Subject: Radio-controlled slope mower for embankments

Hello all,

We sell machines to road authorities, flood-bank managers and landscape contractors. Their crews still cut steep banks on foot, and people get hurt. We want a radio-controlled, battery-electric tracked carrier with a 1.4 m flail mulcher on its front. We plan 150 a year.

It must work on slopes up to 45 degrees, up, down and across, and travel at 7 km/h or more. Average ground pressure stays below 35 kPa, as the turf holds the bank together. It should run five hours at a mean draw of 5 kW and recharge overnight from the 48 V chargers that customers own.

The carrier must also take other implements:
- Three-point linkage, category 1 (ISO 730): lower pins 22 mm, 683 mm between shoulders; top pin 19 mm, 460 mm above them.
- Lift 300 kg at the lower pins, from 150 mm or less to 430 mm or more above the ground.
- Power take-off 1 3/8 inch with six splines (ISO 500 type 1), 10 kW at 540 rpm, guarded to ISO 4254-1.

For our trailers, the machine with its mulcher may weigh 1,150 kg and measure 2,900 mm long and 1,850 mm wide. With the mulcher on the ground it must pass under branches and wires at 1,050 mm.

It lives outdoors in dust, wet grass, rain and full sun, and hits stones and hidden stumps. Any stop command must cut all drives without relying on software, hold the machine on the slope, and bring the flails to rest within 5 s.

The maker is a farm-machinery works with machining, sheet-metal, welding, painting and assembly shops. Its regular suppliers cover castings, forgings, mouldings in plastic and rubber, extrusions, gears, hydraulics and electronics.

Please send us a design that we can build.

Kind regards,
Product management, municipal machines

---

**1. What a 45 degree bank asks for**

I budget 815 kg for the carrier and 150 kg for the mulcher.
- Climbing: 965 × 9.81 × sin 45° = 6.7 kN. With a 300 kg implement it is 7.7 kN.
- Standing across the slope: with the tracks' outer edges 600 mm from the centre line, the centre of mass must lie below 600 mm, or below 563 on hard ground, where the outer spikes carry the machine. I aim for 500.
- Lifting: 300 kg is 2.9 kN at the hitch.
- Power take-off (PTO): 10 kW at 540 rpm is about 180 N m.
- Energy: 5 h × 5 kW = 25 kWh.

**2. Battery low and at the rear**

Four 57 kg modules stand in a folded tray between the side plates, behind the drives. Stacking them over the drives, 300 mm higher, would shorten the machine but raise the centre of mass by 228 × 300 / 965 = 71 mm. The tipping angle would fall from 50 to 46 degrees. At the rear they also balance a raised mulcher. The tray tilts 16.5 degrees, roughly along the tracks' top run, which keeps the hood low. Drains sit in its low corner.

**3. Track drives that fit between the plates**

The side plates stand 800 mm apart. Two in-line gear motors set crosswise would need about 2 × 645 mm. So each motor lies lengthwise behind a bevel planetary gearbox, leaving the middle free for the PTO motor.

An eleven-tooth sprocket on a 72 mm pitch moves 792 mm of track a turn, an effective radius of 126 mm. The climb needs 6.7 / 2 × 126 = about 420 N m a side, against 480 rated and 900 peak. A 300 kg implement needs 487 before rolling drag, so the drive then dips into its overload. At 180 rpm the machine does 8.5 km/h. Spring brakes on the motors close when current fails.

**4. Wheels on one web**

Each track frame is a 15.9 mm S355 web with stub axles. A second plate outside would trap the track and widen the carrier. All twelve wheels share one hub, axle and sealed 25 × 52 × 37 bearing; only the discs differ. The discs straddle the guide lugs with 3 mm to spare.

The sprocket is in front, so forward pull runs round the rear idler: 2 × 900 / 0.126 = 14.3 kN. With the track's own tension I allow 16 kN. A welded rib, up to 75 mm wide, stiffens the web there. An M16 screw moves the idler 30 mm each way.

**5. A lift that cannot twist**

The lower links and lift arms are welded to one torsion tube and its end bosses, so both hitch points rise together. A 30 mm shaft carries it through side plates and webs.

Two 40/22 cylinders pull with 14 kN each at 160 bar. Their shortest lever is 254 mm: 2 × 14 × 0.254 = 7.1 kN m, against 2.9 × 0.50 = 1.5 kN m for the payload. That is generous, but the top link then uses the same bore and rod. A link under 1,500 N sees 1,500 × 222 / 9,200 = 36 MPa at its cylinder pin hole. Seat valves hold the load, and a float position lets the mulcher follow the ground.

**6. Power to the flails**

A 10 kW motor with a 4:1 reducer sits on a bolted bulkhead. A guarded telescopic shaft leads to a 1:3 bevel gearbox on the mulcher. A gearbox in the middle of the rotor would leave a strip of about 100 mm uncut. Instead an extension shaft runs to the left end, where a banded belt over 150 and 100 mm pulleys drives the rotor: 540 × 3 × 1.5 = 2,430 rpm, or 41 m/s at the flail edges.

Fourteen flails stand at 99 mm pitch. After forging draft their edges are 106 mm wide, so neighbours overlap by 7 mm and sweep 1,393 mm. This covers both tracks. There is no freewheel, so the PTO brake also stops the rotor.

**7. Supply and stop chain**

At rated output all drives together take 17.5 kW / 48 V = 365 A before losses. Apart from short peaks, the battery manager holds their sum to 400 A, the main fuse's rating. The stop button breaks the contactor coils, and two relays drop the 12 V for brakes, valves and torque enable. A speed relay in the PTO inverter's housing, wired apart from its processor, opens the same circuit at 700 rpm and stays open until the key is turned off. The radio receiver's stop relay lies in series with it. From the button and these relays on, no software is involved.

Phase cables run straight from inverter to motor. The cylinders' hoses pass the bulkhead in grommets, with loops for their movement.

**8. Materials and processes at 150 a year**

- Plates and folded sheet: S355 where loads concentrate, S235 for most of the rest, aluminium for the electronics' plates, air duct and vent panel; steel parts are laser-cut, folded and MAG-welded. No casting tools are needed.
- Rails, beams, rotor and roller tubes: sawn stock.
- Axles, pins and hubs: turned. Wheel-bearing seats and pivot bosses are bored after welding; rotor journals are ground after welding.
- Sprockets and counter-knife: 450 HB wear steel, laser-cut.
- Flails: 2,100 a year, drop-forged in 42CrMo4, with 5 degrees of draft, then hardened and ground.
- Hood and service cover: ASA, thermoformed at 3.5 mm. It weighs 3.7 kg/m² against 11.8 for 1.5 mm steel, and stands the sun. Walls need draft and outer edges need radii.
- Bought: tracks, gear motors, cylinders, power unit, PTO shaft, bevel gearbox, bearings, battery modules, inverters, radio and lamps.

**9. Assembly and service**

1. Weld and paint the frame, link frame, track webs and mulcher shell.
2. Build the wheels on their axles and bolt each track frame on from outside with eight M12 bolts.
3. Fit the power unit, track drives, and the bulkhead with its PTO drive.
4. Fit the link frame, pivot shaft and lift cylinders.
5. Fit the sprockets; lay on and tension the tracks.
6. Lower in the battery modules; fit busbars, switchgear and the electronics plate; connect and test.
7. Slide the shaft onto the PTO, couple the mulcher, which is built aside, and then fit the top link.
8. Fit the hoods and test every stop function.

The service cover opens 45 degrees on friction pivots. Sprockets unbolt from outside. A jack screw tensions the belt.

**10. Check against the brief**

- Working width 1.4 m: met as a nominal size; the edges sweep 1,393 mm.
- 45 degrees, drive torque: not shown. Up to 2.7 km/h, the climb takes 422 of the 480 N m at 965 kg and 459 at 1,050, which leaves 58 or 21 for rolling drag: the heavier case may need overload torque too, and is to be tested. A 300 kg implement needs overload torque; how long the motors bear it is to be tested. If that is too short, the gearboxes need a higher ratio, for which 8.5 km/h leaves room.
- 45 degrees, tipping: missed lengthwise, sideways to be tested. With the centre of mass at my estimate of 500 mm, it tips sideways at 50 degrees where the spikes sink in, and at 48 on hard ground, where it stands on their tips; a 100 mm stone under the upper track uses up that margin. Facing downhill with the mulcher raised, or a 300 kg implement, is the worst case lengthwise and belongs in the test: even centred on its 997 mm of track, the machine would tip at 44.9. The tracks must stand wider apart, but within the 1,393 mm that the flails sweep, and reach further forward, but clear of the raised mulcher; how far has to be worked out, and turning will scrub more turf.
- 45 degrees, grip and brake hold: to be tested, above all on wet grass. There I expect bare rubber to slide: holding takes a grip of tan 45° = 1.0, and rubber gives less. So the cleats are 10 mm high, and a steel spike stands 12 mm out of each. Whether the spikes hold, and what marks they leave in the turf, the test must show. The track brakes' torque isn't in the model yet; each must hold at least 487 / 22 = 22 N m.
- 7 km/h: met, 8.5 on level ground.
- 35 kPa: met on average; 9,470 N / (2 × 180 × 997 mm) = 26 kPa, or 29 at 1,050 kg.
- Five hours at 5 kW: met with new modules; 4 × 7.2 = 28.8 kWh gives 5.76 h. Modules of 6.2 kWh, 8 kg lighter each, would give 4.96 h with no reserve. These last the five hours until they have aged to 25 / 28.8 = 87% of their capacity. What they give in the cold has to be asked of their maker.
- Overnight charge at 48 V: not shown; it takes about 6 h at 100 A, but the buyer must tell us the current, end voltage and plug of the customers' chargers.
- Category 1 linkage: met in its pins; 22.4 and 19.3 mm bores at the standard spacing. Missed in its reach: with the links level, the lower pins lie 481 mm ahead of the PTO stub's end, where ISO 730 asks for 500 to 575. The lower links must become at least 20 mm longer.
- 300 kg: met at both ends of the stroke. Hitch height: met, 130 to 480 mm on hard ground, or 118 to 468 where the spikes sink into the turf.
- PTO: met, 180 N m at 540 rpm. Guards: with the shaft in line, the fixed ones overlap its own by at least 52 mm; their strength and the cover at bent joints are to be tested.
- PTO overspeed: met by the circuit; the relay's trip is to be tested. The PTO can reach 1,000 rpm, which would turn the rotor at 4,500, above its bearings' 3,700. The controller holds 540, and the speed relay opens the stop circuit at 700, where the rotor turns at 700 × 4.5 = 3,150.
- 1,150 kg: to be checked. The specified 965 kg meets it, but adding up the pieces gives an estimate nearer 1,050, and the wider and longer tracks come on top. With them the weight and the climb's torque must be worked out again, and the first machine must be weighed.
- Size: met; about 2,630 × 1,680 mm at the worst link angle, and 910 mm high with the mulcher down.
- Dust, rain, sun, stones and stumps: to be tested.
- Stop without software: met by the circuit for the stop button and the speed relay. For a stop sent by radio it isn't shown: the receiver's maker must prove that its relay drops without software. Flails at rest in 5 s: to be tested; I estimate 3 s.

Drawbacks still open:
- The idler has no recoil spring, so a stone caught in the track loads the screw and web directly. Whether they bear it has to be worked out; if not, a spring must go in.
- Some mixes of lift and tilt overbend the shaft's joints. The controller stops the PTO where one passes 25 degrees. Nothing yet stops the cylinders before joints or guards bind at rest; those limits have to be worked out.
- On hard ground the machine stands on its spikes alone. They scratch paving and can slip on bare steel, so trailer ramps and beds must be covered with planks or rubber mats. The buyer has yet to agree to that.

**11. Not yet safe on a steep bank**

The model that follows doesn't yet have the wider and longer tracks, or the longer lower links, that section 10 asks for. They hold up its release.

design.py (build123d, millimetres) builds the pieces and their assembly, and ends with product, the parts list, where each made piece names the folder of its shop programs. Its other words: bodies: what moves as one, the first standing still; joins: how the copies of a body hold; joints: a tree, each at 0 in the pose drawn; stops: copies that meet at the end of a range; loops: pins that close a linkage; couples: gears, screws, belts and cables; cables: drawn only; order: each copy with the way it comes from, and how far; show: about six seconds of the product at work; yearly: how many are made in a year; spec: the ratings, loads, sizes and flows of such a product; drives: what moves each axis; tools: tool points with their payload. Part 1 of 5:

FILE: design.py
"""Radio-controlled, battery-electric tracked tool carrier with a 1.4 m flail mulcher. X is forward, Y is left."""

from functools import cache
from math import atan2, acos, cos, degrees, dist, pi, radians, sin, tan

from build123d import *


# ---- Stock ----
T2, T3, T5, T6, T8, T10, T13, T16 = 1.9, 3.04, 4.76, 6.35, 7.94, 9.53, 12.7, 15.88
BEND_R = {T2: 2.5, T3: 4, T5: 6, T6: 8, T8: 10}
CLEAR = {3: 3.4, 4: 4.5, 5: 5.5, 6: 6.6, 8: 9, 10: 11, 12: 13.5, 14: 15.5, 16: 17.5, 20: 20.5}
PITCH = {3: 0.5, 4: 0.7, 5: 0.8, 6: 1, 8: 1.25, 10: 1.5, 12: 1.75, 14: 2, 16: 2, 20: 2.5}
HEX = {5: (8, 3.5, 4.7, 6.2), 6: (10, 4, 5.2, 7), 8: (13, 5.3, 6.8, 9.2), 10: (16, 6.4, 8.4, 11.4), 12: (18, 7.5, 10.8, 14.4), 14: (21, 8.8, 12.8, 17), 16: (24, 10, 14.8, 19.6), 20: (30, 12.5, 18, 24)}  # flats, head, nut, locknut
SOCKET = {3: (5.5, 2.5), 4: (7, 3), 5: (8.5, 4), 6: (10, 5), 8: (13, 6), 10: (16, 8)}  # head, key
BUTTON = {5: (9.5, 2.75, 3), 6: (10.5, 3.3, 4)}  # head, height, key
WASHERS, WIDE_WASHERS = {5: (5.3, 10, 1), 10: (10.5, 20, 2), 12: (13, 24, 2.5), 20: (21, 37, 3)}, {6: (6.4, 18, 1.6), 10: (10.5, 30, 2.5)}  # bore, outside, thickness
KEYWAY = 3.3  # its depth in a hub (DIN 6885)
PRESS, SLIP = 0.02, 0.02  # bearing seats: N7 for the ring that turns, g6 for the one that stands
RIVET_NUTS = {6: (9, 15), 10: (13, 18)}  # hole, length
SIDES, HANDS = (-1, 1), ("right", "left")

# ---- Main frame ----
WALL_Y = 400  # inner face of the side plates
SIDE_Y = WALL_Y + T5
DECK_AT, DECK_TILT = (-636, 344), 16.5  # the top of the side rails
RAIL, POST, BUMPER = (40, 40, 3), (50, 40, 3), (50, 50, 3)  # box tubes: width, height, wall
CROSS, BEAM, DECK_BAR, COVER_TUBE = (80, 60, 4), (80, 60, 4), (40, 20, 2), (25, 25, 2)
RAIL_Y = SIDE_Y + RAIL[1]
POST_AT, POST_TILT, POST_LENGTH = (-655, 208), 6, 225
BUMPER_Z, BUMPER_LENGTH, BUMPER_BOLT_Z = 62, 896, 108
TRAY_REAR, TRAY_FRONT, TRAY_FLOOR, TRAY_TOP = -48, 605, -133, 150  # outer faces, along and above the deck
BELLY_Z, CROSS_X = 200, (-250, 440)
BULKHEAD_X, BULKHEAD_HALF, BULKHEAD_WAIST = CROSS_X[1] + CROSS[0] / 2 + T10, 222, 535
BULKHEAD_BOLTS, TAB_LONG = [(y, z) for z, half in ((300, 190), (611, 300)) for y in (-half, half)], 72
BEAM_X, BEAM_Z = BULKHEAD_X + BEAM[0] / 2, 658
DECK_BAR_X, DECK_BAR_Z = (70, 350), 694
UPPER_WINDOW = [(-45, 530, 6), (445, 678, 0.5), (-88, 678, 6)]
MOTOR_WINDOW = [(20, 380, 15), (390, 380, 15), (390, 595, 15), (20, 485, 15)]
CHEEK = [(474, 612, 5), (660, 620, 150), (806, 586, 10), (826, 800, 28), (722, 812, 30), (575, 737, 20), (466, 714, 5)]
DOUBLER = [(530, 297, 10), (784, 297, 10), (784, 586, 25), (736, 622, 25), (530, 622, 10)]  # takes the sprocket's overhung pull
CHEEK_HOLES = [(791, 778, 14), (793, 735, 24), (787, 694, 14)]
CHEEK_TIE_X, CHEEK_TIE_Z = (655, 735), 700  # a shear plate from each cheek to its cylinder lug
SILL_Z = 190  # the side plates' lower edge
HOSE, HOSE_LANES, SENSOR_LANE, HOSE_Z, GROMMET_HOLE, COUPLER_AT = 12, (140, 172, 204), 108, 585, 20, (110, 325)
HOSE_HOLES, COUPLERS = [(s * y, HOSE_Z) for s in SIDES for y in (SENSOR_LANE, *HOSE_LANES)], [(s * COUPLER_AT[0], COUPLER_AT[1]) for s in SIDES]

# ---- Undercarriage ----
TRACK_Y, TRACK_WIDTH, TRACK_BELT, TRACK_LUG, GUIDE_LUG = 510, 180, 22, 22, 18
TRACK_LINKS, TRACK_PITCH, TRACK_CORD = 47, 72, 10  # the pitch holds along the cords, which lie 10 under the inner face
TREAD = TRACK_BELT + TRACK_LUG
SPIKE = (12, 4, 12)  # root and tip diameter, and how far it stands out of its cleat, to the tread's full height
SPROCKET_AT, SPROCKET_R, SPROCKET_TEETH, TOOTH_TIP = (660, 435), 116, 11, 134
SPROCKET_PCD, SPROCKET_BOLTS = 136, 8
IDLER_R, ROAD_R, DISC_T, SINK = 115, 63, T13, 1.5  # the road wheels press into the rubber
WHEELS = [((-420, TREAD + IDLER_R), IDLER_R), *(((x, TREAD + ROAD_R - SINK), ROAD_R) for x in range(-83, 600, 220)), ((782, 182), IDLER_R)]
WEB_Y = SIDE_Y + T16  # outer face of the track frame's web
WEB_PAD_X, WEB_ROWS, WEB_PAD, SOCKET_ROOM = (-135, 140, 342, 655), (222, 254), (44, 60), 28  # two rows of bolts, from outside, into pads
WEB_BOLTS = [(x, z) for x in WEB_PAD_X for z in WEB_ROWS]
RIB_FRONT, RIB_KNEE, RIB_WIDTHS, LASHING_EYE = 350, -110, (22, 75), (30, 42, 28)  # the eye: from the rib's end, from the web, diameter
ROOF_Z, ROOF_Y, ROOF_X, SKIRT_Z, UPRIGHT_X = 285, 566, (-158, 640), 192, 468
YOKE_X, YOKE_BOLT_X, YOKE_SLOT, YOKE_HEIGHT = -282, -325, 12, 130
TENSION_Y, TENSION_TRAVEL = WEB_Y + 30, 30  # each way
HUB_D, HUB_SPIGOT, HUB_HALF, HUB_WAIST = 68, 64, 54, 32
WHEEL_SEAL = (36, 47, 7)  # DIN 3760
WHEEL_BEARING = (25, 52, 37)  # double-row ball bearing, sealed
CLIP_D, CLIP_T, CLIP_GROOVE = 55, 2, 2.15  # DIN 472 for a 52 bore
CAP_T, CAP_SKIRT, CAP_BEAD, CAP_GROOVE = 0.8, 17, (52.6, 14), (53, 12.5, 15.5)  # the bead and its groove: diameter and depths
AXLE_D, AXLE_COLLAR, AXLE_FLATS, AXLE_STEM, AXLE_THREAD = WHEEL_SEAL[0], 56, 46, 46, 30
DRIVE_SHOULDER, DRIVE_END = 40, 123  # outward from the side plate's inner face
DRIVE_SPLINE = (8, 36, 42, 7)  # ISO 14: splines, root, tip, width; 41 MPa on the flanks at 900 N m
DRIVE_SPIGOT, DRIVE_PCD, MOTOR_IN = 110, 150, 88
SPROCKET_FACE = TRACK_Y + T16 / 2 - WALL_Y
SPROCKET_BOSS, SPROCKET_FLANGE = 80, (172, 16)

# ---- Linkage, category 1 (ISO 730) ----
LIFT_AT, LIFT_ARM = (570, 250), 280
HITCH_SPAN, HITCH_PIN, HITCH_BORE, TOP_PIN, TOP_BORE = 683, 22, 22.4, 19, 19.3
HITCH_BALL, GUIDE_CONE, TOP_BALL, MAST_JAW = (44, 35), (84, 20), 44, 45  # diameter and width of the lower balls and their cones; width of the upper one
HOOK_T, HOOK_TAIL, LATCH_TILT, LATCH_TRAVEL = 30, 80, 25, 30
BALL_Y, CYLINDER_Y, EYE_WIDTH = (HITCH_SPAN + HITCH_BALL[1]) / 2, 300, 30
LINK_Y = BALL_Y - T16 / 2
LIFT_ARM_Y = 2 * CYLINDER_Y - LINK_Y - T13
LINK_BRACE, BRACE_BACK = (50, 40, 4), 116  # the tube that ties both links, and its distance behind the balls
CYLINDER_AT, TOP_LINK_AT = (803, 776), (630, 745)
LIFT_SHUT, LIFT_STROKE, TOP_SHUT, TOP_STROKE = 398, 196, 400, 150  # hitch heights 130 to 480
PIVOT_SHAFT, PIVOT_BORE, PIVOT_BOSS, BOSS_Y = 30, 34, 60, (325, 397.5)
PIVOT_HOLE, PIVOT_WASHER = 30.16, (13.5, 44, 4)  # a drill of 1 3/16 inch; ISO 7094
PTO_Z, PTO_JOINT_X, PTO_PCD, PTO_SHIELD = 450, 640, 170, (115, 60, 205)  # shield: from the axis, skirt below it, length
STUB_SHORT, STUB_GROOVE = 50, (38, 29.4, 8.4)  # a stub ends so far from its joint; its groove (ISO 500 type 1): from the end, root, width
BELL_START, GUARD_OVERLAP = 8, 52  # the shaft's guard begins so far from each joint, and the fixed guards reach over it (ISO 4254-1)
SHAFT_HALF, GUARD_TUBES, CHAIN_EYE = 315, (74, 66), (115, 46, 6)  # the eye: from the joint, from the axis, diameter
PUMP_AT, FILLER_Y, FILLER_SEAT, FILLER_D, FILLER_HOLE = (230, BELLY_Z + T5), 170, 140, 22, 30

# ---- Mulcher, in a frame of its own on the rotor's axis ----
MOWER_AT, MOWER_TILT = (1492, 301), 6
END_Y = 745  # outer face of the end plates
SHELL = [(337, 0), (242, 0), (177, 137), (94, 200), (-32, 200), (-97, 170), (-216, 0), (-364, 0), (-364, -44)]
LOWER_PIN, UPPER_PIN, STRUT_FOOT, MAST_FOOT = (-421, 31), (-343, 484), (41, 236), (-368, 34)
HITCH_PLATE_Y, STRUT_LUG_Y, GEAR_CHEEK_Y, STRUT_TIE = 310, 180, 124, 62
GEARBOX_AT, MOWER_JOINT_X, GEARBOX_PCD, GEARBOX_FLANGE_D = (-171, 208), -365, 84, 112
BELT_TRAVEL, BELT_SLOT_END, GEARBOX_LIFT = (-18, 20), 38, 47  # along the belt: to fit and to tension it, the slot's mouth, and where the gearbox comes free
JACK_ACROSS, JACK_IN, JACK_EAR, JACK_FOOT, JACK_LENGTH = 64, 13, 24, -52, 100  # the screw that tensions the belt
GEAR_LID = [(-4, 207), (-72, 264), (-238, 330)]
KNIFE_PITCH, KNIFE_BOLTS, KNIFE_DOWN = 177, 9, 32
FLAP_PITCH, FLAP_BOLTS, FLAP_BOLT_Z, FLAP_T = 128, 12, -24, 5
ROTOR_TUBE, ROTOR_HALF, JOURNAL, PULLEY_BORE = (101.6, 5), 722, 35, 30
FLAILS, FLAIL_PITCH, FLAIL_PIVOT, FLAIL_REACH, FLAIL_WIDTH, FLAIL_EYE = 14, 99, 78, 80, 110, 39
FLAIL_LIP, FLAIL_BLADE, FLAIL_RAKE, FLAIL_BACK = 22, 7, 42, 85  # the edge's lead, the blade's thickness, and the angles of its face and its ground back to the arm
FLAIL_LAND, FLAIL_NOSE = 0.3, 1.5  # the edge as ground and as forged
FLANGE_BOLTS, FLANGE_HOLE, FLANGE_T, FLANGE_RING = 130, 16, 15, (1.5, 44.4)  # UCFL 207
PULLEY_Y, PULLEY_WIDTH, PULLEYS, PULLEY_KEY = 792, 50, (150 + 5.5, 100 + 5.5), (8, 7, 36)  # over the rims of SPA 150 and 100
GUARD_Y, GUARD_HALF, GUARD_FLOOR, GUARD_POSTS = (747.5, 866), 92, -64, (95, 150)
ROLLER_AT, ROLLER_TUBE, ROLLER_HALF, ROLLER_BEARING = (-190, -128), (108, 4), 726, (25, 52, 15)  # 6205
RUNNER, RUNNER_WIDTH = [(-235, -150), (-150, -178), (172, -168), (298, -106), (336, -42)], 40
SKID_BOLTS, SKID_STEP = [(-200, -50), (205, -58)], 26  # the upper holes of the end plates cut 20 high, the lower ones 46
CAP_CENTRE, CAP_WALL, CAP_DEPTH, CAP_SCREWS = (-15, 0), [(107, 5), (57, 58), (-97, 58), (-107, -5)], 48, [(-92, 30), (55, -36)]
CAP_WINDOW, NIPPLE_AT = (50, 16), 22  # over the bearing's grease nipple; the lower half's window drains the cap
STONE_ROD_AT, STONE_ROD, STONE_FLAPS, STONE_DROP, STONE_LUG = (310, -22), 12, 10, 120, 18

# ---- Hoods: thermoformed ASA, in frames of their own (X forward, Z the pull) ----
SKIN = 3.5
HOOD_AT, HOOD_TILT = (-666, 437), 18.5
HOOD_HALF, HOOD_TOP, HOOD_NOSE = 484, 248, 762
HOOD_RIM = [(524, 0), (573, 19), (674, 126)]  # the trimmed lower edge, seen from the side
SKIRT_REAR = ((-110, 0, 0), (-1, 0, 0.17))  # faces are (a point, the way that they look)
SKIRT_SIDE = ((0, HOOD_HALF, 0), (0, 1, 0.055))
HOOD_REAR = ((-102, 0, 0), (-1, 0, 0.27))
HOOD_SIDE = ((0, HOOD_HALF - 11, 0), (0, 1, 0.055))
HOOD_BROW = ((HOOD_NOSE, 0, 190), (0.345, 0, 1))
HOOD_FRONT = [((HOOD_NOSE, 0, 190), (1, 0, 0.055)), ((HOOD_NOSE, 135, 190), (1, 0.24, 0.055))]
HOOD_ROOF = [((0, 0, HOOD_TOP), (0, 0, 1)), ((30, 462, 211), (-0.035, 0.11, 1)), HOOD_BROW, ((565, 462, 229), (0.345, 0.1, 1))]
HOOD_LEDGE = ((0, 0, 114), (-0.045, 0, 1))
LEDGE_DIP = [((-105, 0, 24), (0.8, 0, -1)), ((-105, 42, 24), (0.8, 0.45, -1)), ((-100, 118, 60), (0.8, 1, -0.42))]
REAR_RECESS = [((-86, 0, 0), (1, 0, -0.27)), ((-82, 0, 74), (0.7, 0, -1)), ((-82, 36, 74), (0.7, 0.62, -1)), ((-72, 94, 110), (1.2, 1, -0.55))]
ROOF_CHANNEL = [((0, 0, HOOD_TOP - 15), (0, 0, -1)), ((-37, 118, HOOD_TOP), (-0.055, 0.48, -1))]
COVER_AT, COVER_TILT = (0, 712), 6
COVER_HALF, COVER_TOP = 541, 150
COVER_RIM, COVER_REAR_HALF = [(-25, 66), (152, 0)], 460
COVER_WING = ((0, COVER_HALF, 0), (0, 1, 0.055))
VENT_FACE = ((0, 435, 118), (0.02, 0.1, 1))
COVER_REAR = [((27, 0, 0), (1, 0, -0.055)), ((27, 135, 0), (1, 0.235, -0.055))]
COVER_WALLS = [COVER_WING, ((-48, 468, 0), (-0.36, 1, 0.06)), ((470, COVER_HALF, 0), (1, 0.42, 0.25)), ((585, 0, 0), (1, 0, 0.3))]
COVER_ROOF = [((0, 0, COVER_TOP), (0, 0, 1)), VENT_FACE, ((0, 448, 117), (0.02, 0.55, 1)), ((305, 0, COVER_TOP), (0.36, 0, 1)), ((345, 435, 120), (0.26, 0.05, 1))]

LAMP_Y, LAMP_Z, LAMP_SCREWS, LAMP_LEDS = 345, 153, 60, (5, 15)
STOP_X, BEACON_X, BEACON_D, GASKET_T, GASKET_GAP = 668, 80, 82, 2.5, 2
HOOD_REAR_SCREW, HOOD_SIDE_SCREW, COVER_SCREWS = (190, 45), (622, 97), [(213, 28), (381, 28)]
VENT = [(66, 303, 4), (6, -5, 4), (338, -3, 4), (333, 211, 4)]
VENT_SLOTS = [[(80, 256), (55, 44), (113, 44), (143, 240)], [(170, 226), (140, 44), (193, 44), (222, 212)], [(258, 200), (237, 44), (289, 44), (302, 188)]]
VENT_WINDOW, VENT_SCREWS = [(78, 268, 10), (48, 34, 10), (300, 34, 10), (308, 192, 10)], [(76, 287), (26, 12), (322, 12), (321, 204)]
FILTER_T, FILTER_GAP, VENT_SPACER = 4, 3, (5.3, 10)  # the spacers leave the foam squeezed by a quarter
HINGE_AT, COVER_OPENS, HINGE_STOP, COVER_TUBE_AT = (495, 755), 45, (42, 200), (420, 32)
FRICTION_T, DISC_SPRING = WIDE_WASHERS[10][2], (10.2, 28, 1.45)  # as fitted
EAR_Y = SIDE_Y + FRICTION_T

# ---- Electrics ----
# Battery, switchgear, drivers and controller lie under the hoods
MODULE, MODULE_X, MODULE_YS = (620, 190, 340), 278, (-292.5, -97.5, 97.5, 292.5)
PAD_T, PAD_GAP, PAD_SPACER = 6, 5, (10.5, 18)  # the spacers leave the rubber squeezed by a sixth
CLIP_H, CLIP_BASE = 15.5, 25  # a cable clip's ring over its base
MODULE_FEET, MODULE_POLES, POLE_H, SWITCH_PLATE_X = (-240, 255), (-150, 250), 14, 40
LUG_AT, CHARGE_AT, CHARGE_POLE = -195, -323, 22  # the lugs on the busbars; the charge contactor's poles, from its middle
MODULE_STOP, MODULE_STOP_W = (60, 25), -100  # each module slides down the tray against a block
MODULE_TOP = TRAY_FLOOR + T3 + PAD_GAP + MODULE[2]
MOUNT_H, MOUNT_STUD, MOUNT_YS, FOOT_T, SOCKET_H = 15, 15, (-222, 222), 7, 12
PLATE_Z = DECK_BAR_Z + DECK_BAR[1] / 2 + MOUNT_H
UNITS = {  # length, width, height, and where the copies stand on the electronics plate
    "PTO inverter": ((190, 220, 62), [(295, 0)]),
    "Track inverter": ((140, 150, 55), [(315, -305), (315, 305)]),
    "Pump controller": ((110, 60, 45), [(330, -165)]),
    "Converter": ((110, 60, 45), [(330, 165)]),
    "Distribution box": ((76, 190, 50), [(133, 0)]),
    "Charging socket": ((54, 124, 42), [(66, -152)]),
    "Radio receiver": ((56, 100, 35), [(172, 146)]),
    "Key switch": ((44, 96, 36), [(66, 146)]),
    "Slope sensor": ((44, 70, 22), [(225, -172)]),
}
SWITCHGEAR = {  # the same, on the switchgear plate
    "Main fuse": ((76, 80, 40), [(0, -LUG_AT)]),
    "Contactor": ((64, 92, 62), [(20, 40), (20, LUG_AT)]),
    "Charge contactor": ((110, 72, 55), [(0, CHARGE_AT - CHARGE_POLE)]),
    "Battery manager": ((130, 100, 32), [(0, -70)]),
}
FAN_AT, FAN_SIZE, FAN_HOLES, FAN_SPACER, FAN_BORE = (160, -305), (120, 38), 105, 50, 115
SINK_X, SINK_YS, HEAT_SINK, SINK_FINS, SINK_HOLES = 210, (-135, 57, 283), (206, 190, 40, 6), (18, 12, 2), (144, 140)  # with its base; fins: count, pitch, thickness
DUCT_HALF, DUCT_DEPTH, DUCT_FLANGE, DUCT_Y, DUCT_SCREW_YS = 105, 42, 21, (-368, 330), (-345, -120, 100, 310)
BOARD_AT, BOARD, BOARD_HOLES, BOARD_Z = (135, 315), (140, 110, 1.6), (130, 100), 13
CASE_AT, CASE, CASE_WALL, LID_T = (130.5, 305.5), (185, 145, 38), 4, 4  # the case leaves room for the plugs on two sides of the board
GLAND_D, GLAND_LONG = 16, 18


# ---- Geometry ----
def frame(at, tilt):
    return Pos(at[0], 0, at[1]) * Rot(0, -tilt, 0)


def on(place, x=0, y=0, z=0):
    return tuple((place * Pos(x, y, z)).position)


def toward(place, x=0, y=0, z=0):
    return tuple(Vector(on(place, x, y, z)) - place.position)


def xz(place, x, z):
    return on(place, x, 0, z)[::2]


def polar(centre, r, angle):
    return (centre[0] + r * cos(radians(angle)), centre[1] + r * sin(radians(angle)))


def bearing_of(a, b):
    return degrees(atan2(b[1] - a[1], b[0] - a[0]))


def ring_of(pcd, count, start=0, centre=(0, 0)):
    return [polar(centre, pcd / 2, start + 360 * k / count) for k in range(count)]


def corners(x, y):
    return [(i * x / 2, j * y / 2) for i, j in ((-1, -1), (1, 1), (1, -1), (-1, 1))]


def row(count, pitch):
    return [(k - (count - 1) / 2) * pitch for k in range(count)]


def aim(point, way, x_way=(1, 0, 0)):
    """A place whose Z looks along way, with X as near to x_way as can be."""
    z, x = Vector(way).normalized(), Vector(x_way)
    return Location(Plane(point, x - z * x.dot(z), z))


def outward(at, y, side):
    """On a cross axis through at = (x, z), looking away from the centre line."""
    return aim((at[0], side * y, at[1]), (0, side, 0))


def standing(y, t, side):
    """For a plate that is drawn in side view and has its inner face at y."""
    return aim((0, y + t if side > 0 else -y, 0), (0, -1, 0))


def spanning(a, b, y=0):
    """From a toward b, both in side view."""
    way = Vector(b[0] - a[0], 0, b[1] - a[1])
    return aim((a[0], y, a[1]), way, Vector(0, 1, 0).cross(way))


def on_face(face, x=None, y=None, z=None, x_way=(1, 0, 0)):
    """A place on one of the hoods' faces; the coordinate that is left out is worked out."""
    side = -1 if y is not None and y < 0 else 1
    spot, (point, way) = [x, y and abs(y), z], face
    k = spot.index(None)
    spot[k] = point[k] - sum(way[i] * (spot[i] - point[i]) for i in range(3) if i != k) / way[k]
    return aim((spot[0], side * spot[1], spot[2]), (way[0], side * way[1], way[2]), x_way)


def hit(place, plane):
    """How far behind a place its Z axis meets a plane."""
    return (place.position - plane.origin).dot(plane.z_dir) / Vector(toward(place, z=1)).dot(plane.z_dir)


UP, FORWARD, LEFT = Vector(0, 0, 1), Vector(1, 0, 0), Vector(0, 1, 0)
FLIP, MIRROR = Rot(180, 0, 0), Rot(0, 0, 180)
DECK, POST_FRAME, MOWER = frame(DECK_AT, DECK_TILT), frame(POST_AT, POST_TILT), frame(MOWER_AT, MOWER_TILT)
HOOD, COVER = frame(HOOD_AT, HOOD_TILT), frame(COVER_AT, COVER_TILT)
HITCH_AT, MAST_TOP = xz(MOWER, *LOWER_PIN), xz(MOWER, *UPPER_PIN)
LINK_ANGLE = bearing_of(LIFT_AT, HITCH_AT)
LINK_LENGTH = dist(LIFT_AT, HITCH_AT)
ROD_AT = polar(LIFT_AT, LIFT_ARM, LINK_ANGLE)
JOINT_A, JOINT_B = (PTO_JOINT_X, PTO_Z), xz(MOWER, MOWER_JOINT_X, GEARBOX_AT[1])
STOP_PIN_AT = polar(HINGE_AT, *HINGE_STOP)
TIE_AT = polar(UPPER_PIN, STRUT_TIE, bearing_of(UPPER_PIN, STRUT_FOOT))
BELT_ANGLE, BELT_SPAN = bearing_of((0, 0), GEARBOX_AT), dist((0, 0), GEARBOX_AT)
KNIFE_ANGLE = bearing_of(SHELL[5], SHELL[6])
KNIFE_FACE = frame(polar(SHELL[5], KNIFE_DOWN, KNIFE_ANGLE), KNIFE_ANGLE + 180)
INNER_Y = END_Y - T6
LAMP_SEATS = [on_face(HOOD_REAR, y=s * LAMP_Y, z=LAMP_Z, x_way=(0, 1, 0)) for s in SIDES]
STOP_SEAT, BEACON_SEAT = on_face(HOOD_BROW, x=STOP_X, y=0), Pos(BEACON_X, 0, COVER_TOP)
HOOD_SEATS = [on_face(SKIRT_REAR, y=s * HOOD_REAR_SCREW[0], z=HOOD_REAR_SCREW[1], x_way=(0, 0, 1)) for s in SIDES]
HOOD_SEATS += [on_face(SKIRT_SIDE, x=HOOD_SIDE_SCREW[0], z=HOOD_SIDE_SCREW[1], x_way=(0, 0, 1))]
HOOD_SEATS += [aim(on(HOOD_SEATS[2])[:1] + (-on(HOOD_SEATS[2])[1], HOOD_SIDE_SCREW[1]), (0, -1, SKIRT_SIDE[1][2]), (0, 0, 1))]
WING_DRAFT = degrees(atan2(COVER_WING[1][2], 1))
WINGS = [Pos(0, s * COVER_HALF, 0) * Rot(90 + s * WING_DRAFT, 0, 0) for s in SIDES]  # Z looks to the right on both
COVER_SEATS = [wing * Pos(*at) * (FLIP if s > 0 else Pos()) for s, wing in zip(SIDES, WINGS) for at in COVER_SCREWS]
COVER_TUBE_LENGTH = 2 * (COVER_HALF - COVER_TUBE_AT[1] * COVER_WING[1][2] - (SKIN + T6) / cos(radians(WING_DRAFT)))
VENT_SEAT = on_face(VENT_FACE, x=0, y=-VENT_FACE[0][1])


# ---- Sketches and plain bodies that many pieces use ----
def outline(points):
    """A polygon; a third number rounds that corner."""
    with BuildSketch() as sketch:
        area = sum(a[0] * b[1] - b[0] * a[1] for a, b in zip(points, points[1:] + points[:1]))
        Polygon(*[p[:2] for p in (points if area > 0 else points[::-1])], align=None)
        for x, y, *r in points:
            if r and r[0]:
                fillet(sketch.vertices().sort_by_distance((x, y, 0))[0], r[0])
    return sketch.sketch


def wrap(circles):
    """The face inside a belt that runs anticlockwise round circles, each (centre, radius)."""
    pairs = list(zip(circles, circles[1:] + circles[:1]))
    turns = [bearing_of(a, b) - degrees(acos((ra - rb) / dist(a, b))) for (a, ra), (b, rb) in pairs]
    with BuildSketch() as sketch:
        with BuildLine():
            for ((a, ra), (b, rb)), turn, following in zip(pairs, turns, turns[1:] + turns[:1]):
                Line(polar(a, ra, turn), polar(b, rb, turn))
                if rb:
                    CenterArc(b, rb, turn, (following - turn) % 360)
        make_face()
    return sketch.sketch


def beside(path, t):
    """The line that runs t to the left of a path."""
    ways = [bearing_of(a, b) for a, b in zip(path, path[1:])]
    turns = [0, *((b - a + 180) % 360 - 180 for a, b in zip(ways, ways[1:])), 0]
    return [polar(p, t / cos(radians(turn / 2)), way + turn / 2 + 90) for p, way, turn in zip(path, ways[:1] + ways, turns)], turns


def folded(path, t):
    """The section of a folded sheet that lies to the left of a path."""
    other, turns = beside(path, t)
    r = BEND_R[t]
    near = [(*p, turn and (r + t if turn > 0 else r)) for p, turn in zip(path, turns)]
    far = [(*p, turn and (r if turn > 0 else r + t)) for p, turn in zip(other, turns)]
    return outline(near + far[::-1])


def plate(face, t, holes=(), windows=()):
    """A flat piece; holes are (x, y, diameter)."""
    with BuildPart() as piece:
        with BuildSketch():
            add(face)
            for x, y, d in holes:
                with Locations((x, y)):
                    Circle(d / 2, mode=Mode.SUBTRACT)
            for window in windows:
                add(window, mode=Mode.SUBTRACT)
        extrude(amount=t, dir=(0, 0, 1))
    return piece.part


def sized(spots, d):
    return [(*p, d) for p in spots]


def section(path, t, width, seats=(), d=0):
    """A folded piece, drawn in side view and centred on Y, with holes of d at seats."""
    with BuildPart() as piece:
        with BuildSketch(Plane.XZ):
            add(folded(path, t))
        extrude(amount=width / 2, both=True)
        if seats:
            with Locations(*seats):
                Cylinder(d / 2, 3 * t, mode=Mode.SUBTRACT)
    return piece.part


def block(x, y, z, at=(0, 0, 0), r=0):
    """A box that stands on at, with upright corners of r."""
    with BuildPart() as body:
        with BuildSketch(Plane(at)):
            RectangleRounded(x, y, r) if r else Rectangle(x, y)
        extrude(amount=z)
    return body.part


def revolved(profile):
    """A round piece from its half section, (diameter, z)."""
    with BuildPart() as piece:
        with BuildSketch(Plane.XZ):
            add(outline([(d / 2, z) for d, z in profile]))
        revolve(axis=Axis.Z)
    return piece.part


def bored(body, *holes):
    """A body less holes, each (place, diameter, from, to)."""
    with BuildPart() as piece:
        add(body)
        for place, d, z0, z1 in holes:
            with Locations(place * Pos(0, 0, (z0 + z1) / 2)):
                Cylinder(d / 2, abs(z1 - z0), mode=Mode.SUBTRACT)
    return piece.part


def joined(*bodies, less=()):
    with BuildPart() as piece:
        for body in bodies:
            add(body)
        for body in less:
            add(body, mode=Mode.SUBTRACT)
    return piece.part


def sleeve(bore, d, z0, z1):
    return revolved([(bore, z0), (d, z0), (d, z1), (bore, z1)])


def sawn(tube, length, start=0, end=0):
    """A length of box tube (width, height, wall) or round stock (diameter, wall) along Z, with its mitres."""
    with BuildPart() as piece:
        with BuildSketch(Plane.XY.offset(-50)):
            if len(tube) == 3:
                RectangleRounded(tube[0], tube[1], 2 * tube[2])
                RectangleRounded(tube[0] - 2 * tube[2], tube[1] - 2 * tube[2], tube[2], mode=Mode.SUBTRACT)
            else:
                Circle(tube[0] / 2)
                if tube[1]:
                    Circle(tube[0] / 2 - tube[1], mode=Mode.SUBTRACT)
        extrude(amount=length + 100)
        split(bisect_by=Plane((0, 0, 0), z_dir=(-tan(radians(start)), 0, 1)))
        split(bisect_by=Plane((0, 0, length), z_dir=(-tan(radians(end)), 0, 1)), keep=Keep.BOTTOM)
    return piece.part


def keyseat(key, d, middle):
    """The room of a round-ended key that stands on a shaft's +X side, 3 proud."""
    with BuildPart() as seat:
        with BuildSketch(Plane.YZ.offset(d / 2 + 3 - key[1])):
            with Locations((0, middle)):
                SlotOverall(key[2], key[0], rotation=90)
        extrude(amount=key[1])
    return seat.part


def keyway(key, d, z0, z1):
    return block(d / 2 + KEYWAY, key[0], z1 - z0, ((d / 2 + KEYWAY) / 2, 0, z0))


def bank(way, d, **spots):
    """Sockets that look the same way, each (the spot that it stands on, its way, its cable's diameter)."""
    return {name: (spot, way, d) for name, spot in spots.items()}


def sockets(ports):
    """Each has a key for its plug."""
    seats = [(aim(spot, way, (0, 1, 0) if way.X else (1, 0, 0)), d) for spot, way, d in ports.values()]
    return [seat * body for seat, d in seats for body in (sleeve(0, d + 6, -1, SOCKET_H), block(4, 3, SOCKET_H - 2, (d / 2 + 2.5, 0, 0)))]


MAINS, PTO_LEAD, TRACK_LEAD, PUMP_LEAD, LOOM, SIGNAL = 20, 14, 11, 8, 8, 6  # cables of 120, 50, 25 and 10 square mm, and multicore ones
PHASES, PORT_Z = dict(zip(("u", "v", "w", "sensor"), row(4, 26))), 22


def motor_bank(way, d, spot):
    return {name: (spot(y), way, LOOM if name == "sensor" else d) for name, y in PHASES.items()}


# ---- Main frame ----
def deck(u, w):
    return xz(DECK, u, w)


DRIVE_HOLES = [(*SPROCKET_AT, DRIVE_SPIGOT + 0.8), *sized(ring_of(DRIVE_PCD, 6, 0, SPROCKET_AT), CLEAR[10])]


def make_drive_doubler():
    return plate(outline(DOUBLER), T8, DRIVE_HOLES)


def make_side_plate():
    edge = [(*deck(TRAY_REAR - 8, TRAY_FLOOR - 8), 8), (*deck(300, TRAY_FLOOR - 8), 15), (-305, SILL_Z, 10), (725, SILL_Z, 20), (790, 300, 40), (790, 590, 30), (640, 702, 30), (522, 716, 6)]
    edge += [(510, 773, 14), (448, 768, 20), (428, 718, 10), (-55, 718, 20), (-82, 752, 14), (-135, 738, 14), (*deck(520, TRAY_TOP), 20), (*deck(TRAY_REAR - 8, TRAY_TOP), 8)]
    holes = [*DRIVE_HOLES, (*LIFT_AT, PIVOT_HOLE), (*HINGE_AT, 10.5), (*STOP_PIN_AT, 8.5), *sized(WEB_BOLTS, CLEAR[12])]
    beam = outline([(BEAM_X + x, BEAM_Z + z, 7) for x, z in (corners(BEAM[0] + 0.4, BEAM[1] + 0.4)[k] for k in (0, 2, 1, 3))])
    return plate(outline(edge), T5, holes, [outline(UPPER_WINDOW), outline(MOTOR_WINDOW), beam])


# Tray floor, belly plate, cross members
MODULE_BOLTS = [(MODULE_X + x, y) for y in MODULE_YS for x in MODULE_FEET]
DRAIN_D, DRAIN_X, DRAIN_YS = 16, TRAY_REAR + 24, row(3, 370)  # in the tray's low corner, behind the pads


def make_battery_tray():
    path = [(TRAY_REAR, TRAY_TOP), (TRAY_REAR, TRAY_FLOOR), (TRAY_FRONT, TRAY_FLOOR), (TRAY_FRONT, TRAY_TOP)]
    tray = section(path, T3, 2 * WALL_Y, [Pos(x, y, TRAY_FLOOR) for x, y in MODULE_BOLTS], CLEAR[10])
    return bored(tray, *((Pos(DRAIN_X, y, TRAY_FLOOR), DRAIN_D, 0, T3) for y in DRAIN_YS))


def make_module_stop():
    return block(*MODULE_STOP, T13)


def make_cross_member():
    return sawn(CROSS, 2 * WALL_Y)


PUMP_BOLTS = [(PUMP_AT[0] + x, y) for x, y in corners(80, 70)]


def make_belly_plate():
    x0, x1 = CROSS_X[0] + CROSS[0] / 2, CROSS_X[1] - CROSS[0] / 2
    bolt = DECK * Pos(MODULE_X + MODULE_FEET[1], 0, TRAY_FLOOR)
    under = on(bolt, z=-hit(bolt, Plane.XY.offset(BELLY_Z)))[0]
    drains = [(under, y, 40) for y in MODULE_YS] + [(60, y, 30) for y in (-250, 0, 250)]  # the first row lets a socket reach the battery's bolts
    return plate(outline([(x0, -WALL_Y), (x1, -WALL_Y), (x1, WALL_Y), (x0, WALL_Y)]), T5, sized(PUMP_BOLTS, CLEAR[10]) + drains)


def make_bulkhead():
    top, foot, w = BEAM_Z - BEAM[1] / 2 - 2, BULKHEAD_BOLTS[0][1] - 16, BULKHEAD_HALF
    half = [(w, foot, 8), (w, BULKHEAD_WAIST, 20), (WALL_Y - 4, BULKHEAD_WAIST, 8), (WALL_Y - 4, top, 8)]
    holes = [(0, PTO_Z, DRIVE_SPIGOT + 0.4), *sized(ring_of(PTO_PCD, 4, 45, (0, PTO_Z)), CLEAR[12]), *sized(HOSE_HOLES, GROMMET_HOLE), *sized(COUPLERS, 20.5), *sized(BULKHEAD_BOLTS, CLEAR[8] + 1)]
    return plate(outline(half + [(-y, z, r) for y, z, r in half[::-1]]), T10, holes)


def make_bulkhead_tab():
    return plate(outline([(-22, -TAB_LONG, 3), (22, -TAB_LONG, 3), (22, 15, 10), (-22, 15, 10)]), T10, [(0, 0, 8)])


SHIELD_EYE = aim((PTO_SHIELD[0], PTO_SHIELD[2] / 2 - 14, 14 - PTO_SHIELD[1]), (1, 0, 0), (0, 1, 0))  # for the chain of the shaft's guard


def make_pto_shield():
    half, skirt, long = PTO_SHIELD
    return section([(-half, -skirt), (-half, half), (half, half), (half, -skirt)], T3, long, [SHIELD_EYE], 8)


def make_grommet(bore, d):
    return revolved([(bore + 0.5, -2), (d - 1, -2), (d + 1.4, 0), (d, 0), (d, T10), (d + 5, T10), (d + 4, T10 + 2), (bore + 0.5, T10 + 2)])


def make_tower_beam():
    return sawn(BEAM, 2 * RAIL_Y)


RAIL_LINE = DECK * aim((0, 0, -RAIL[0] / 2), (1, 0, 0), (0, 0, 1))
RAIL_START = RAIL_LINE * Pos(0, 0, -hit(RAIL_LINE, Plane(POST_FRAME * aim((POST[0] / 2, 0, 0), (1, 0, 0), (0, 0, 1)))))
RAIL_LENGTH = -hit(RAIL_START, Plane.YZ.offset(BEAM_X - BEAM[0] / 2))
RAIL_MITRES = (DECK_TILT - POST_TILT, DECK_TILT)


def make_side_rail():
    return sawn(RAIL, RAIL_LENGTH, *RAIL_MITRES)


RIVET_NUT_SEAT = aim((-POST[0] / 2, 0, BUMPER_BOLT_Z), (-1, 0, 0), (0, -1, 0))


def make_rear_post():
    return bored(sawn(POST, POST_LENGTH), (RIVET_NUT_SEAT, RIVET_NUTS[10][0], -5, 1))


def make_bumper():
    return sawn(BUMPER, BUMPER_LENGTH)


def make_bumper_tab():
    foot = BUMPER_Z + BUMPER[1] / 2 - BUMPER_BOLT_Z
    return plate(outline([(-20, foot), (20, foot), (20, 18, 10), (-20, 18, 10)]), T10, [(0, 0, CLEAR[10])])


def make_deck_bar():
    return bored(sawn(DECK_BAR, 2 * WALL_Y), *((aim((0, 0, WALL_Y + y), (0, -1, 0)), RIVET_NUTS[6][0], 0, DECK_BAR[1]) for y in MOUNT_YS))


def make_tower_cheek():
    return plate(outline(CHEEK), T6, CHEEK_HOLES)


def make_cheek_tie():
    return block(CHEEK_TIE_X[1] - CHEEK_TIE_X[0], RAIL_Y - CYLINDER_Y - CLEVIS / 2, T6)


def saddled(horn, strap):
    """A lug that lies over the tower beam and down its front, and is welded to both faces."""
    rear, front, top = BEAM_X - BEAM[0] / 2 + 8, BEAM_X + BEAM[0] / 2, BEAM_Z + BEAM[1] / 2
    return outline([(front, LUG_FOOT), *horn, (front + 28, top + strap, 10), (rear, top + strap, 5), (rear, top), (front, top, 6)])


LUG_FOOT = BEAM_Z - BEAM[1] / 2 + 2


def make_cylinder_lug():
    horn = [(640, LUG_FOOT, 20), (789, 725, 20), (842, 770, 24), (812, 812, 30), (706, 808, 60), (655, 778, 40)]
    return plate(saddled(horn, 18), T10, [(*CYLINDER_AT, TOP_BORE)])


def make_top_link_lug():
    return plate(saddled([(625, LUG_FOOT, 15), (668, 773, 26), (602, 773, 26)], 12), T10, [(*TOP_LINK_AT, TOP_BORE)])


STUD_D, STUD_TAP = 20, 16
STUD_WALLS = [Plane(DECK * aim((TRAY_REAR, 0, 0), (1, 0, 0), (0, 1, 0))), Plane((0, SIDE_Y, 0), z_dir=(0, 1, 0))]
REAR_STUD, SIDE_STUD = (hit(HOOD * HOOD_SEATS[k] * Pos(0, 0, -SKIN), wall) for k, wall in zip((0, 2), STUD_WALLS))
STUD_MITRES = (degrees(atan2(SKIRT_REAR[1][2], 1)) - HOOD_TILT + DECK_TILT, degrees(atan2(SKIRT_SIDE[1][2], 1)))


def make_rear_hood_stud():
    return bored(sawn((STUD_D, 0), REAR_STUD, STUD_MITRES[0]), (Pos(0, 0, REAR_STUD), 6, -STUD_TAP, 0))


def make_side_hood_stud():
    return bored(sawn((STUD_D, 0), SIDE_STUD, STUD_MITRES[1]), (Pos(0, 0, SIDE_STUD), 6, -STUD_TAP, 0))


# ---- Undercarriage ----
WEB_REAR = WHEELS[0][0][0] - TENSION_TRAVEL - 36


def make_track_web():
    (idler, _), *road, (front, _) = WHEELS
    rear, low, high = WEB_REAR, idler[1] - YOKE_HEIGHT / 2, idler[1] + YOKE_HEIGHT / 2
    edge = [(rear, low, 25), (-300, low, 60), (-170, 72, 40), (640, 72, 40), (front[0] + 40, front[1] - 34, 28), (front[0] + 40, front[1] + 34, 25)]
    edge += [(700, ROOF_Z + 8, 30), (-230, ROOF_Z + 8, 30), (-310, high, 60), (rear, high, 25)]
    with BuildSketch() as slot:
        for x, d in ((idler[0], CLEAR[20]), (YOKE_BOLT_X, YOKE_SLOT)):
            with Locations((x, idler[1])):
                SlotCenterToCenter(2 * TENSION_TRAVEL, d)
    return plate(outline(edge), T16, sized([at for at, _ in road] + [front], CLEAR[20]) + sized(WEB_BOLTS, CLEAR[12]) + [(*LIFT_AT, PIVOT_HOLE)], [slot.sketch])


def make_track_rib():
    """Stiffens the web's tail against the idler's overhung pull (90 MPa at 16 kN), and is the ledge that the side plate stands on."""
    (narrow, wide), (x, y, d) = RIB_WIDTHS, LASHING_EYE
    return plate(outline([(WEB_REAR, 0), (RIB_FRONT, 0), (RIB_FRONT, narrow, 8), (RIB_KNEE, wide, 100), (WEB_REAR, wide, 25)]), T10, [(WEB_REAR + x, y, d)])


def make_web_pad():
    return bored(block(*WEB_PAD, T13, r=6), *((Pos(0, z - sum(WEB_ROWS) / 2), 12, 0, T13) for z in WEB_ROWS))


ROOF_WINDOWS = [abs(x - sum(ROOF_X) / 2) for x in WEB_PAD_X[:2]]  # about its middle, so that one roof fits both sides


def make_track_roof():
    """A socket reaches the web's bolts and the pivot shaft through its skirt."""
    wide, middle = ROOF_Y - WEB_Y, sum(ROOF_X) / 2
    with BuildPart() as roof:
        add(section([(wide, SKIRT_Z), (wide, ROOF_Z), (0, ROOF_Z)], T3, ROOF_X[1] - ROOF_X[0]))
        with BuildSketch(Plane.YZ.offset(wide)):
            with Locations(*((side * x, sum(WEB_ROWS) / 2) for x in ROOF_WINDOWS for side in SIDES)):
                SlotCenterToCenter(WEB_ROWS[1] - WEB_ROWS[0], SOCKET_ROOM, rotation=90)
            with Locations(*((side * (LIFT_AT[0] - middle), LIFT_AT[1]) for side in SIDES)):
                Circle(PIVOT_SHAFT / 2 + 2)
        extrude(amount=-T3, mode=Mode.SUBTRACT)
    return roof.part


def make_tension_plate():
    wide, z = ROOF_Y - WEB_Y, WHEELS[0][0][1]
    return plate(outline([(0, z - 32), (wide, z - 32, 20), (wide, ROOF_Z, 10), (0, ROOF_Z)]), T16, [(TENSION_Y - WEB_Y, z, 16)])


def make_track_upright():
    wide = ROOF_Y - WEB_Y - 12
    return plate(outline([(0, 0), (wide, 0), (wide, 115, 12), (0, 115, 12)]), T10)


def make_idler_yoke():
    idler, wide = WHEELS[0][0][0] - YOKE_X - T6, ROOF_Y + T6 - WEB_Y
    yoke = section([(idler - 40, 0), (0, 0), (0, wide), (-108, wide)], T6, YOKE_HEIGHT)
    jaw = plate(wrap([((idler - 60, 0), AXLE_COLLAR / 2 + 0.4), ((idler - 0.4, 0), AXLE_COLLAR / 2 + 0.4)]), T6)
    jaw = jaw & block(200, AXLE_FLATS + 0.8, T6, (idler, 0, 0))  # it holds the axle's flats while the nut is turned
    return bored(joined(yoke, less=[jaw]), (Pos(YOKE_BOLT_X - YOKE_X - T6, 0, 0), CLEAR[10], 0, T6))


HUB_RELIEF, BEARING_HALF = 45, WHEEL_BEARING[2] / 2


def make_wheel_hub(stock=0):
    """The bearing's seat is bored after the discs are welded on; stock is what the lathe leaves on its diameter."""
    seat, h, w, b = WHEEL_BEARING[1] - PRESS - stock, HUB_HALF, HUB_WAIST, BEARING_HALF
    outside = [(HUB_SPIGOT - 2, -h), (HUB_SPIGOT, 1 - h), (HUB_SPIGOT, -w), (HUB_D, -w), (HUB_D, w), (HUB_SPIGOT, w), (HUB_SPIGOT, h - 1), (HUB_SPIGOT - 2, h)]
    d, near, far = CAP_GROOVE
    inside = [(seat + stock + 2, h), (seat, h - 1 - stock / 2), (seat, h - near), (d, h - near), (d, h - far), (seat, h - far), (seat, b + CLIP_GROOVE), (CLIP_D, b + CLIP_GROOVE), (CLIP_D, b), (seat, b), (seat, -b), (HUB_RELIEF, -b), (HUB_RELIEF, WHEEL_SEAL[2] + 1 - h)]
    return revolved(outside + inside + [(WHEEL_SEAL[1], WHEEL_SEAL[2] + 1 - h), (WHEEL_SEAL[1], 0.5 - h), (WHEEL_SEAL[1] + 1, -h)])


def make_wheel_seal():
    bore, d, wide = WHEEL_SEAL
    return revolved([(bore + 1, 0), (d + 0.2, 0), (d + 0.2, wide), (d - 3, wide), (d - 3, 2), (bore + 3, 2), (bore + 3, wide - 1), (bore, wide - 2)])


def wheel_disc(r):
    with BuildSketch() as disc:
        Circle(r)
    return plate(disc.sketch, DISC_T, [(0, 0, HUB_SPIGOT + 0.5)])


def make_road_disc():
    return wheel_disc(ROAD_R)


def make_idler_disc():
    return wheel_disc(IDLER_R)


AXLE_ROOT, AXLE_RELIEF, AXLE_GROOVE = WEB_Y - TRACK_Y, 16.5, (BEARING_HALF + 1.5, BEARING_HALF + 5.5)  # the washer is centred on the land before the groove


def flats(across, z0, z1):
    """What a mill takes off for a spanner."""
    return [block(2 * across, across / 2, z1 - z0, (0, side * 0.75 * across, z0)) for side in SIDES]


def make_stub_axle():
    seat, b, tip, stem = WHEEL_BEARING[0] - SLIP, BEARING_HALF, BEARING_HALF + AXLE_THREAD, AXLE_ROOT - AXLE_STEM
    near, far = AXLE_GROOVE
    inner = [(0, stem), (17, stem), (20, stem + 1.5), (20, AXLE_ROOT), (AXLE_COLLAR, AXLE_ROOT), (AXLE_COLLAR, AXLE_ROOT + 10), (AXLE_D, AXLE_ROOT + 20), (AXLE_D, -b - 6), (33, -b - 3), (33, -b)]
    axle = revolved(inner + [(seat, -b), (seat, b - 2), (seat - 2, b - 1), (20, b - 1), (20, near), (AXLE_RELIEF, near), (AXLE_RELIEF, far), (20, far), (20, tip - 1.5), (17, tip), (0, tip)])
    return joined(axle, less=flats(AXLE_FLATS, AXLE_ROOT, AXLE_ROOT + 20))


SPROCKET_HOLES = ring_of(SPROCKET_PCD, SPROCKET_BOLTS, 22.5)


def make_sprocket():
    tooth = outline([(SPROCKET_R - 4, -16.5), (TOOTH_TIP, -6, 2), (TOOTH_TIP, 6, 2), (SPROCKET_R - 4, 16.5)])
    with BuildSketch() as wheel:
        Circle(SPROCKET_R)
        with PolarLocations(0, SPROCKET_TEETH):
            add(tooth)
        fillet([v for v in wheel.vertices() if dist((v.X, v.Y), (0, 0)) < SPROCKET_R + 0.1], 3)
    return plate(wheel.sketch, T16, [(0, 0, SPROCKET_BOSS + 0.5), *sized(SPROCKET_HOLES, 10)])


HUB_FACE, HUB_NOSE, HUB_RECESS = SPROCKET_FACE + SPROCKET_FLANGE[1], SPROCKET_FACE + 34, 68


def drive_spline(z0, z1, play=0.0):
    count, root, tip, wide = DRIVE_SPLINE
    with BuildPart() as shaft:
        with BuildSketch(Plane.XY.offset(z0)):
            Circle((root - play) / 2)
            with PolarLocations(0, count // 2, angular_range=180):
                Rectangle(tip - 10 * play, wide - play)
        extrude(amount=z1 - z0)
    return shaft.part


def turned_hub():
    d, z, seat, root = SPROCKET_FLANGE[0], DRIVE_SHOULDER, DRIVE_END + 1, DRIVE_SPLINE[1]
    outside = [(SPROCKET_BOSS - 2, z), (SPROCKET_BOSS, z + 1), (SPROCKET_BOSS, SPROCKET_FACE), (d, SPROCKET_FACE), (d, HUB_FACE - 2), (d - 4, HUB_FACE), (104, HUB_FACE), (92, HUB_NOSE)]
    return revolved(outside + [(HUB_RECESS, HUB_NOSE), (HUB_RECESS, seat), (root, seat), (root, z + 1), (root + 2, z)])

def make_sprocket_hub():
    hub = joined(turned_hub(), less=[drive_spline(DRIVE_SHOULDER, DRIVE_END + 1)])
    return bored(hub, *((Pos(*p), CLEAR[10], SPROCKET_FACE, HUB_FACE) for p in SPROCKET_HOLES))


def make_hub_washer():
    with BuildSketch() as disc:
        Circle(29)
    return plate(disc.sketch, T10, [(0, 0, CLEAR[12])])


# The track runs straight from wheel to wheel, without its sag
TRACK_RUN = [WHEELS[0], (WHEELS[-2][0], ROAD_R - SINK), WHEELS[-1], (SPROCKET_AT, SPROCKET_R)]


def track_loop(out):
    return wrap([(at, r + out) for at, r in TRACK_RUN])


@cache
def track_links():
    """Places along the track's inner face at every half pitch, with Y outward."""
    line, inside, places = track_loop(TRACK_CORD).face().outer_wire(), Vector(200, 250), []
    for k in range(2 * TRACK_LINKS):
        spot, way = line.position_at(k / 2 / TRACK_LINKS), line.tangent_at(k / 2 / TRACK_LINKS)
        places.append(aim(spot, (0, 0, 1), way if way.cross(spot - inside).Z > 0 else -way) * Pos(0, -TRACK_CORD))
    return places


def make_track():
    """Rubber track with steel cords: staggered cleats outside, each with a steel spike, two rows of guide lugs inside, and a window for each tooth."""
    half, links, gaps = TRACK_WIDTH / 2, track_links()[::2], track_links()[1::2]
    crest = TREAD - SPIKE[2]
    spike = aim((0, crest, (half - 16) / 2), (0, 1, 0)) * revolved([(0, -6), (SPIKE[0], -6), (SPIKE[1], SPIKE[2]), (0, SPIKE[2])])
    cleat = joined(plate(outline([(-17, TRACK_BELT - 4), (17, TRACK_BELT - 4), (9, crest), (-9, crest)]), half - 16), spike)
    guide = plate(outline([(-15, 4), (-8, -GUIDE_LUG), (8, -GUIDE_LUG), (15, 4)]), 15)
    window = block(36, 2 * TRACK_BELT + 6, 26, (0, 0, -13))
    with BuildPart() as track:
        extrude(track_loop(TRACK_BELT), half, both=True)
        extrude(track_loop(0), half, both=True, mode=Mode.SUBTRACT)
        with Locations(*(link * Pos(0, 0, 16) for link in links), *(gap * Pos(0, 0, -half) for gap in gaps)):
            add(cleat)
        with Locations(*(link * Pos(0, 0, z) for link in links for z in (14, -29))):
            add(guide)
        with Locations(*gaps):
            add(window, mode=Mode.SUBTRACT)
    return track.part


# The gear motor stands on the side plate's inner face, with Z outward
MOTOR_LINE = aim((0, 0, -MOTOR_IN), (-1, 0, 0), (0, 0, 1))


def make_track_gearbox():
    case = revolved([(0, -165), (150, -165), (170, -155), (170, -14), (184, -14), (184, 0), (DRIVE_SPIGOT, 0), (DRIVE_SPIGOT, 24), (84, 34), (0, 34)])
    neck = MOTOR_LINE * revolved([(0, 40), (112, 40), (112, 150), (140, 170), (140, 316), (160, 316), (160, 330), (0, 330)])
    taps = [(Pos(*p), 10, -20, 0) for p in ring_of(DRIVE_PCD, 6)]
    return bored(joined(case, neck), (Pos(), 144, -140, -36), (Pos(), 50.1, -156.1, 35), (MOTOR_LINE, 30.1, 60, 331), *taps)


def make_track_output():
    shaft = revolved([(0, -156), (50, -156), (50, -62), (96, -62), (96, -65), (136, -65), (136, -48), (50, -44), (50, DRIVE_SHOULDER), (0, DRIVE_SHOULDER)])
    return bored(joined(shaft, drive_spline(DRIVE_SHOULDER, DRIVE_END, 0.05)), (Pos(), 12, DRIVE_END - 30, DRIVE_END))


TRACK_MOTOR_PORTS = motor_bank(-UP, TRACK_LEAD, lambda y: (98, y, 400))


def make_track_motor():
    fins = [(d, z + dz) for z in range(350, 550, 20) for d, dz in ((136, 0), (160, 1), (160, 7), (136, 8))]
    stator = revolved([(30.1, 330), (160, 330), (160, 342), (136, 342), *fins, (136, 556), (160, 556), (160, 570), (30.1, 570), (30.1, 548), (91, 548), (91, 352), (30.1, 352)])
    return joined(stator, block(54, 104, 90, (87, 0, 400), 6), *sockets(TRACK_MOTOR_PORTS))


def make_track_rotor():
    return revolved([(0, 46), (36, 46), (44, 66), (30, 66), (30, 355), (90, 355), (90, 545), (30, 545), (30, 584), (110, 584), (110, 592), (30, 592), (30, 615), (0, 615)])


def make_track_brake():
    return revolved([(112, 570), (140, 570), (140, 622), (128, 630), (0, 630), (0, 617), (32, 617), (32, 592.3), (112, 592.3)])


# ---- PTO drive and its shaft ----
def spline(z0, z1, play=0.0):
    """PTO profile 1 3/8 inch, six splines (ISO 500 type 1)."""
    with BuildPart() as shaft:
        with BuildSketch(Plane.XY.offset(z0)):
            with PolarLocations(0, 3):
                Rectangle(40, 8.6 + play)
            Circle(14.1 + play)
            Circle(17.45 + play, mode=Mode.INTERSECT)
        extrude(amount=z1 - z0)
    return shaft.part


def stub(z0, z1):
    """A splined stub with the groove that the yoke's push pin locks in; a round groove is drawn square"""
    back, root, wide = STUB_GROOVE
    return joined(spline(z0, z1), less=[sleeve(root, 40, z1 - back - wide / 2, z1 - back + wide / 2)])


def make_pto_gearbox():
    case = revolved([(35.1, -110), (210, -110), (210, -98), (170, -98), (170, -22), (200, -22), (200, 0), (DRIVE_SPIGOT, 0), (DRIVE_SPIGOT, 18), (45.1, 18), (45.1, -34.9), (140, -34.9), (140, -90), (35.1, -90)])
    return bored(case, *((Pos(*p), 12, -20, 0) for p in ring_of(PTO_PCD, 4, 45)))


def make_pto_stub():
    return joined(revolved([(0, -44), (36, -44), (36, -64), (136, -64), (136, -35), (45, -35), (45, 32), (0, 32)]), stub(32, PTO_JOINT_X - BULKHEAD_X - STUB_SHORT))
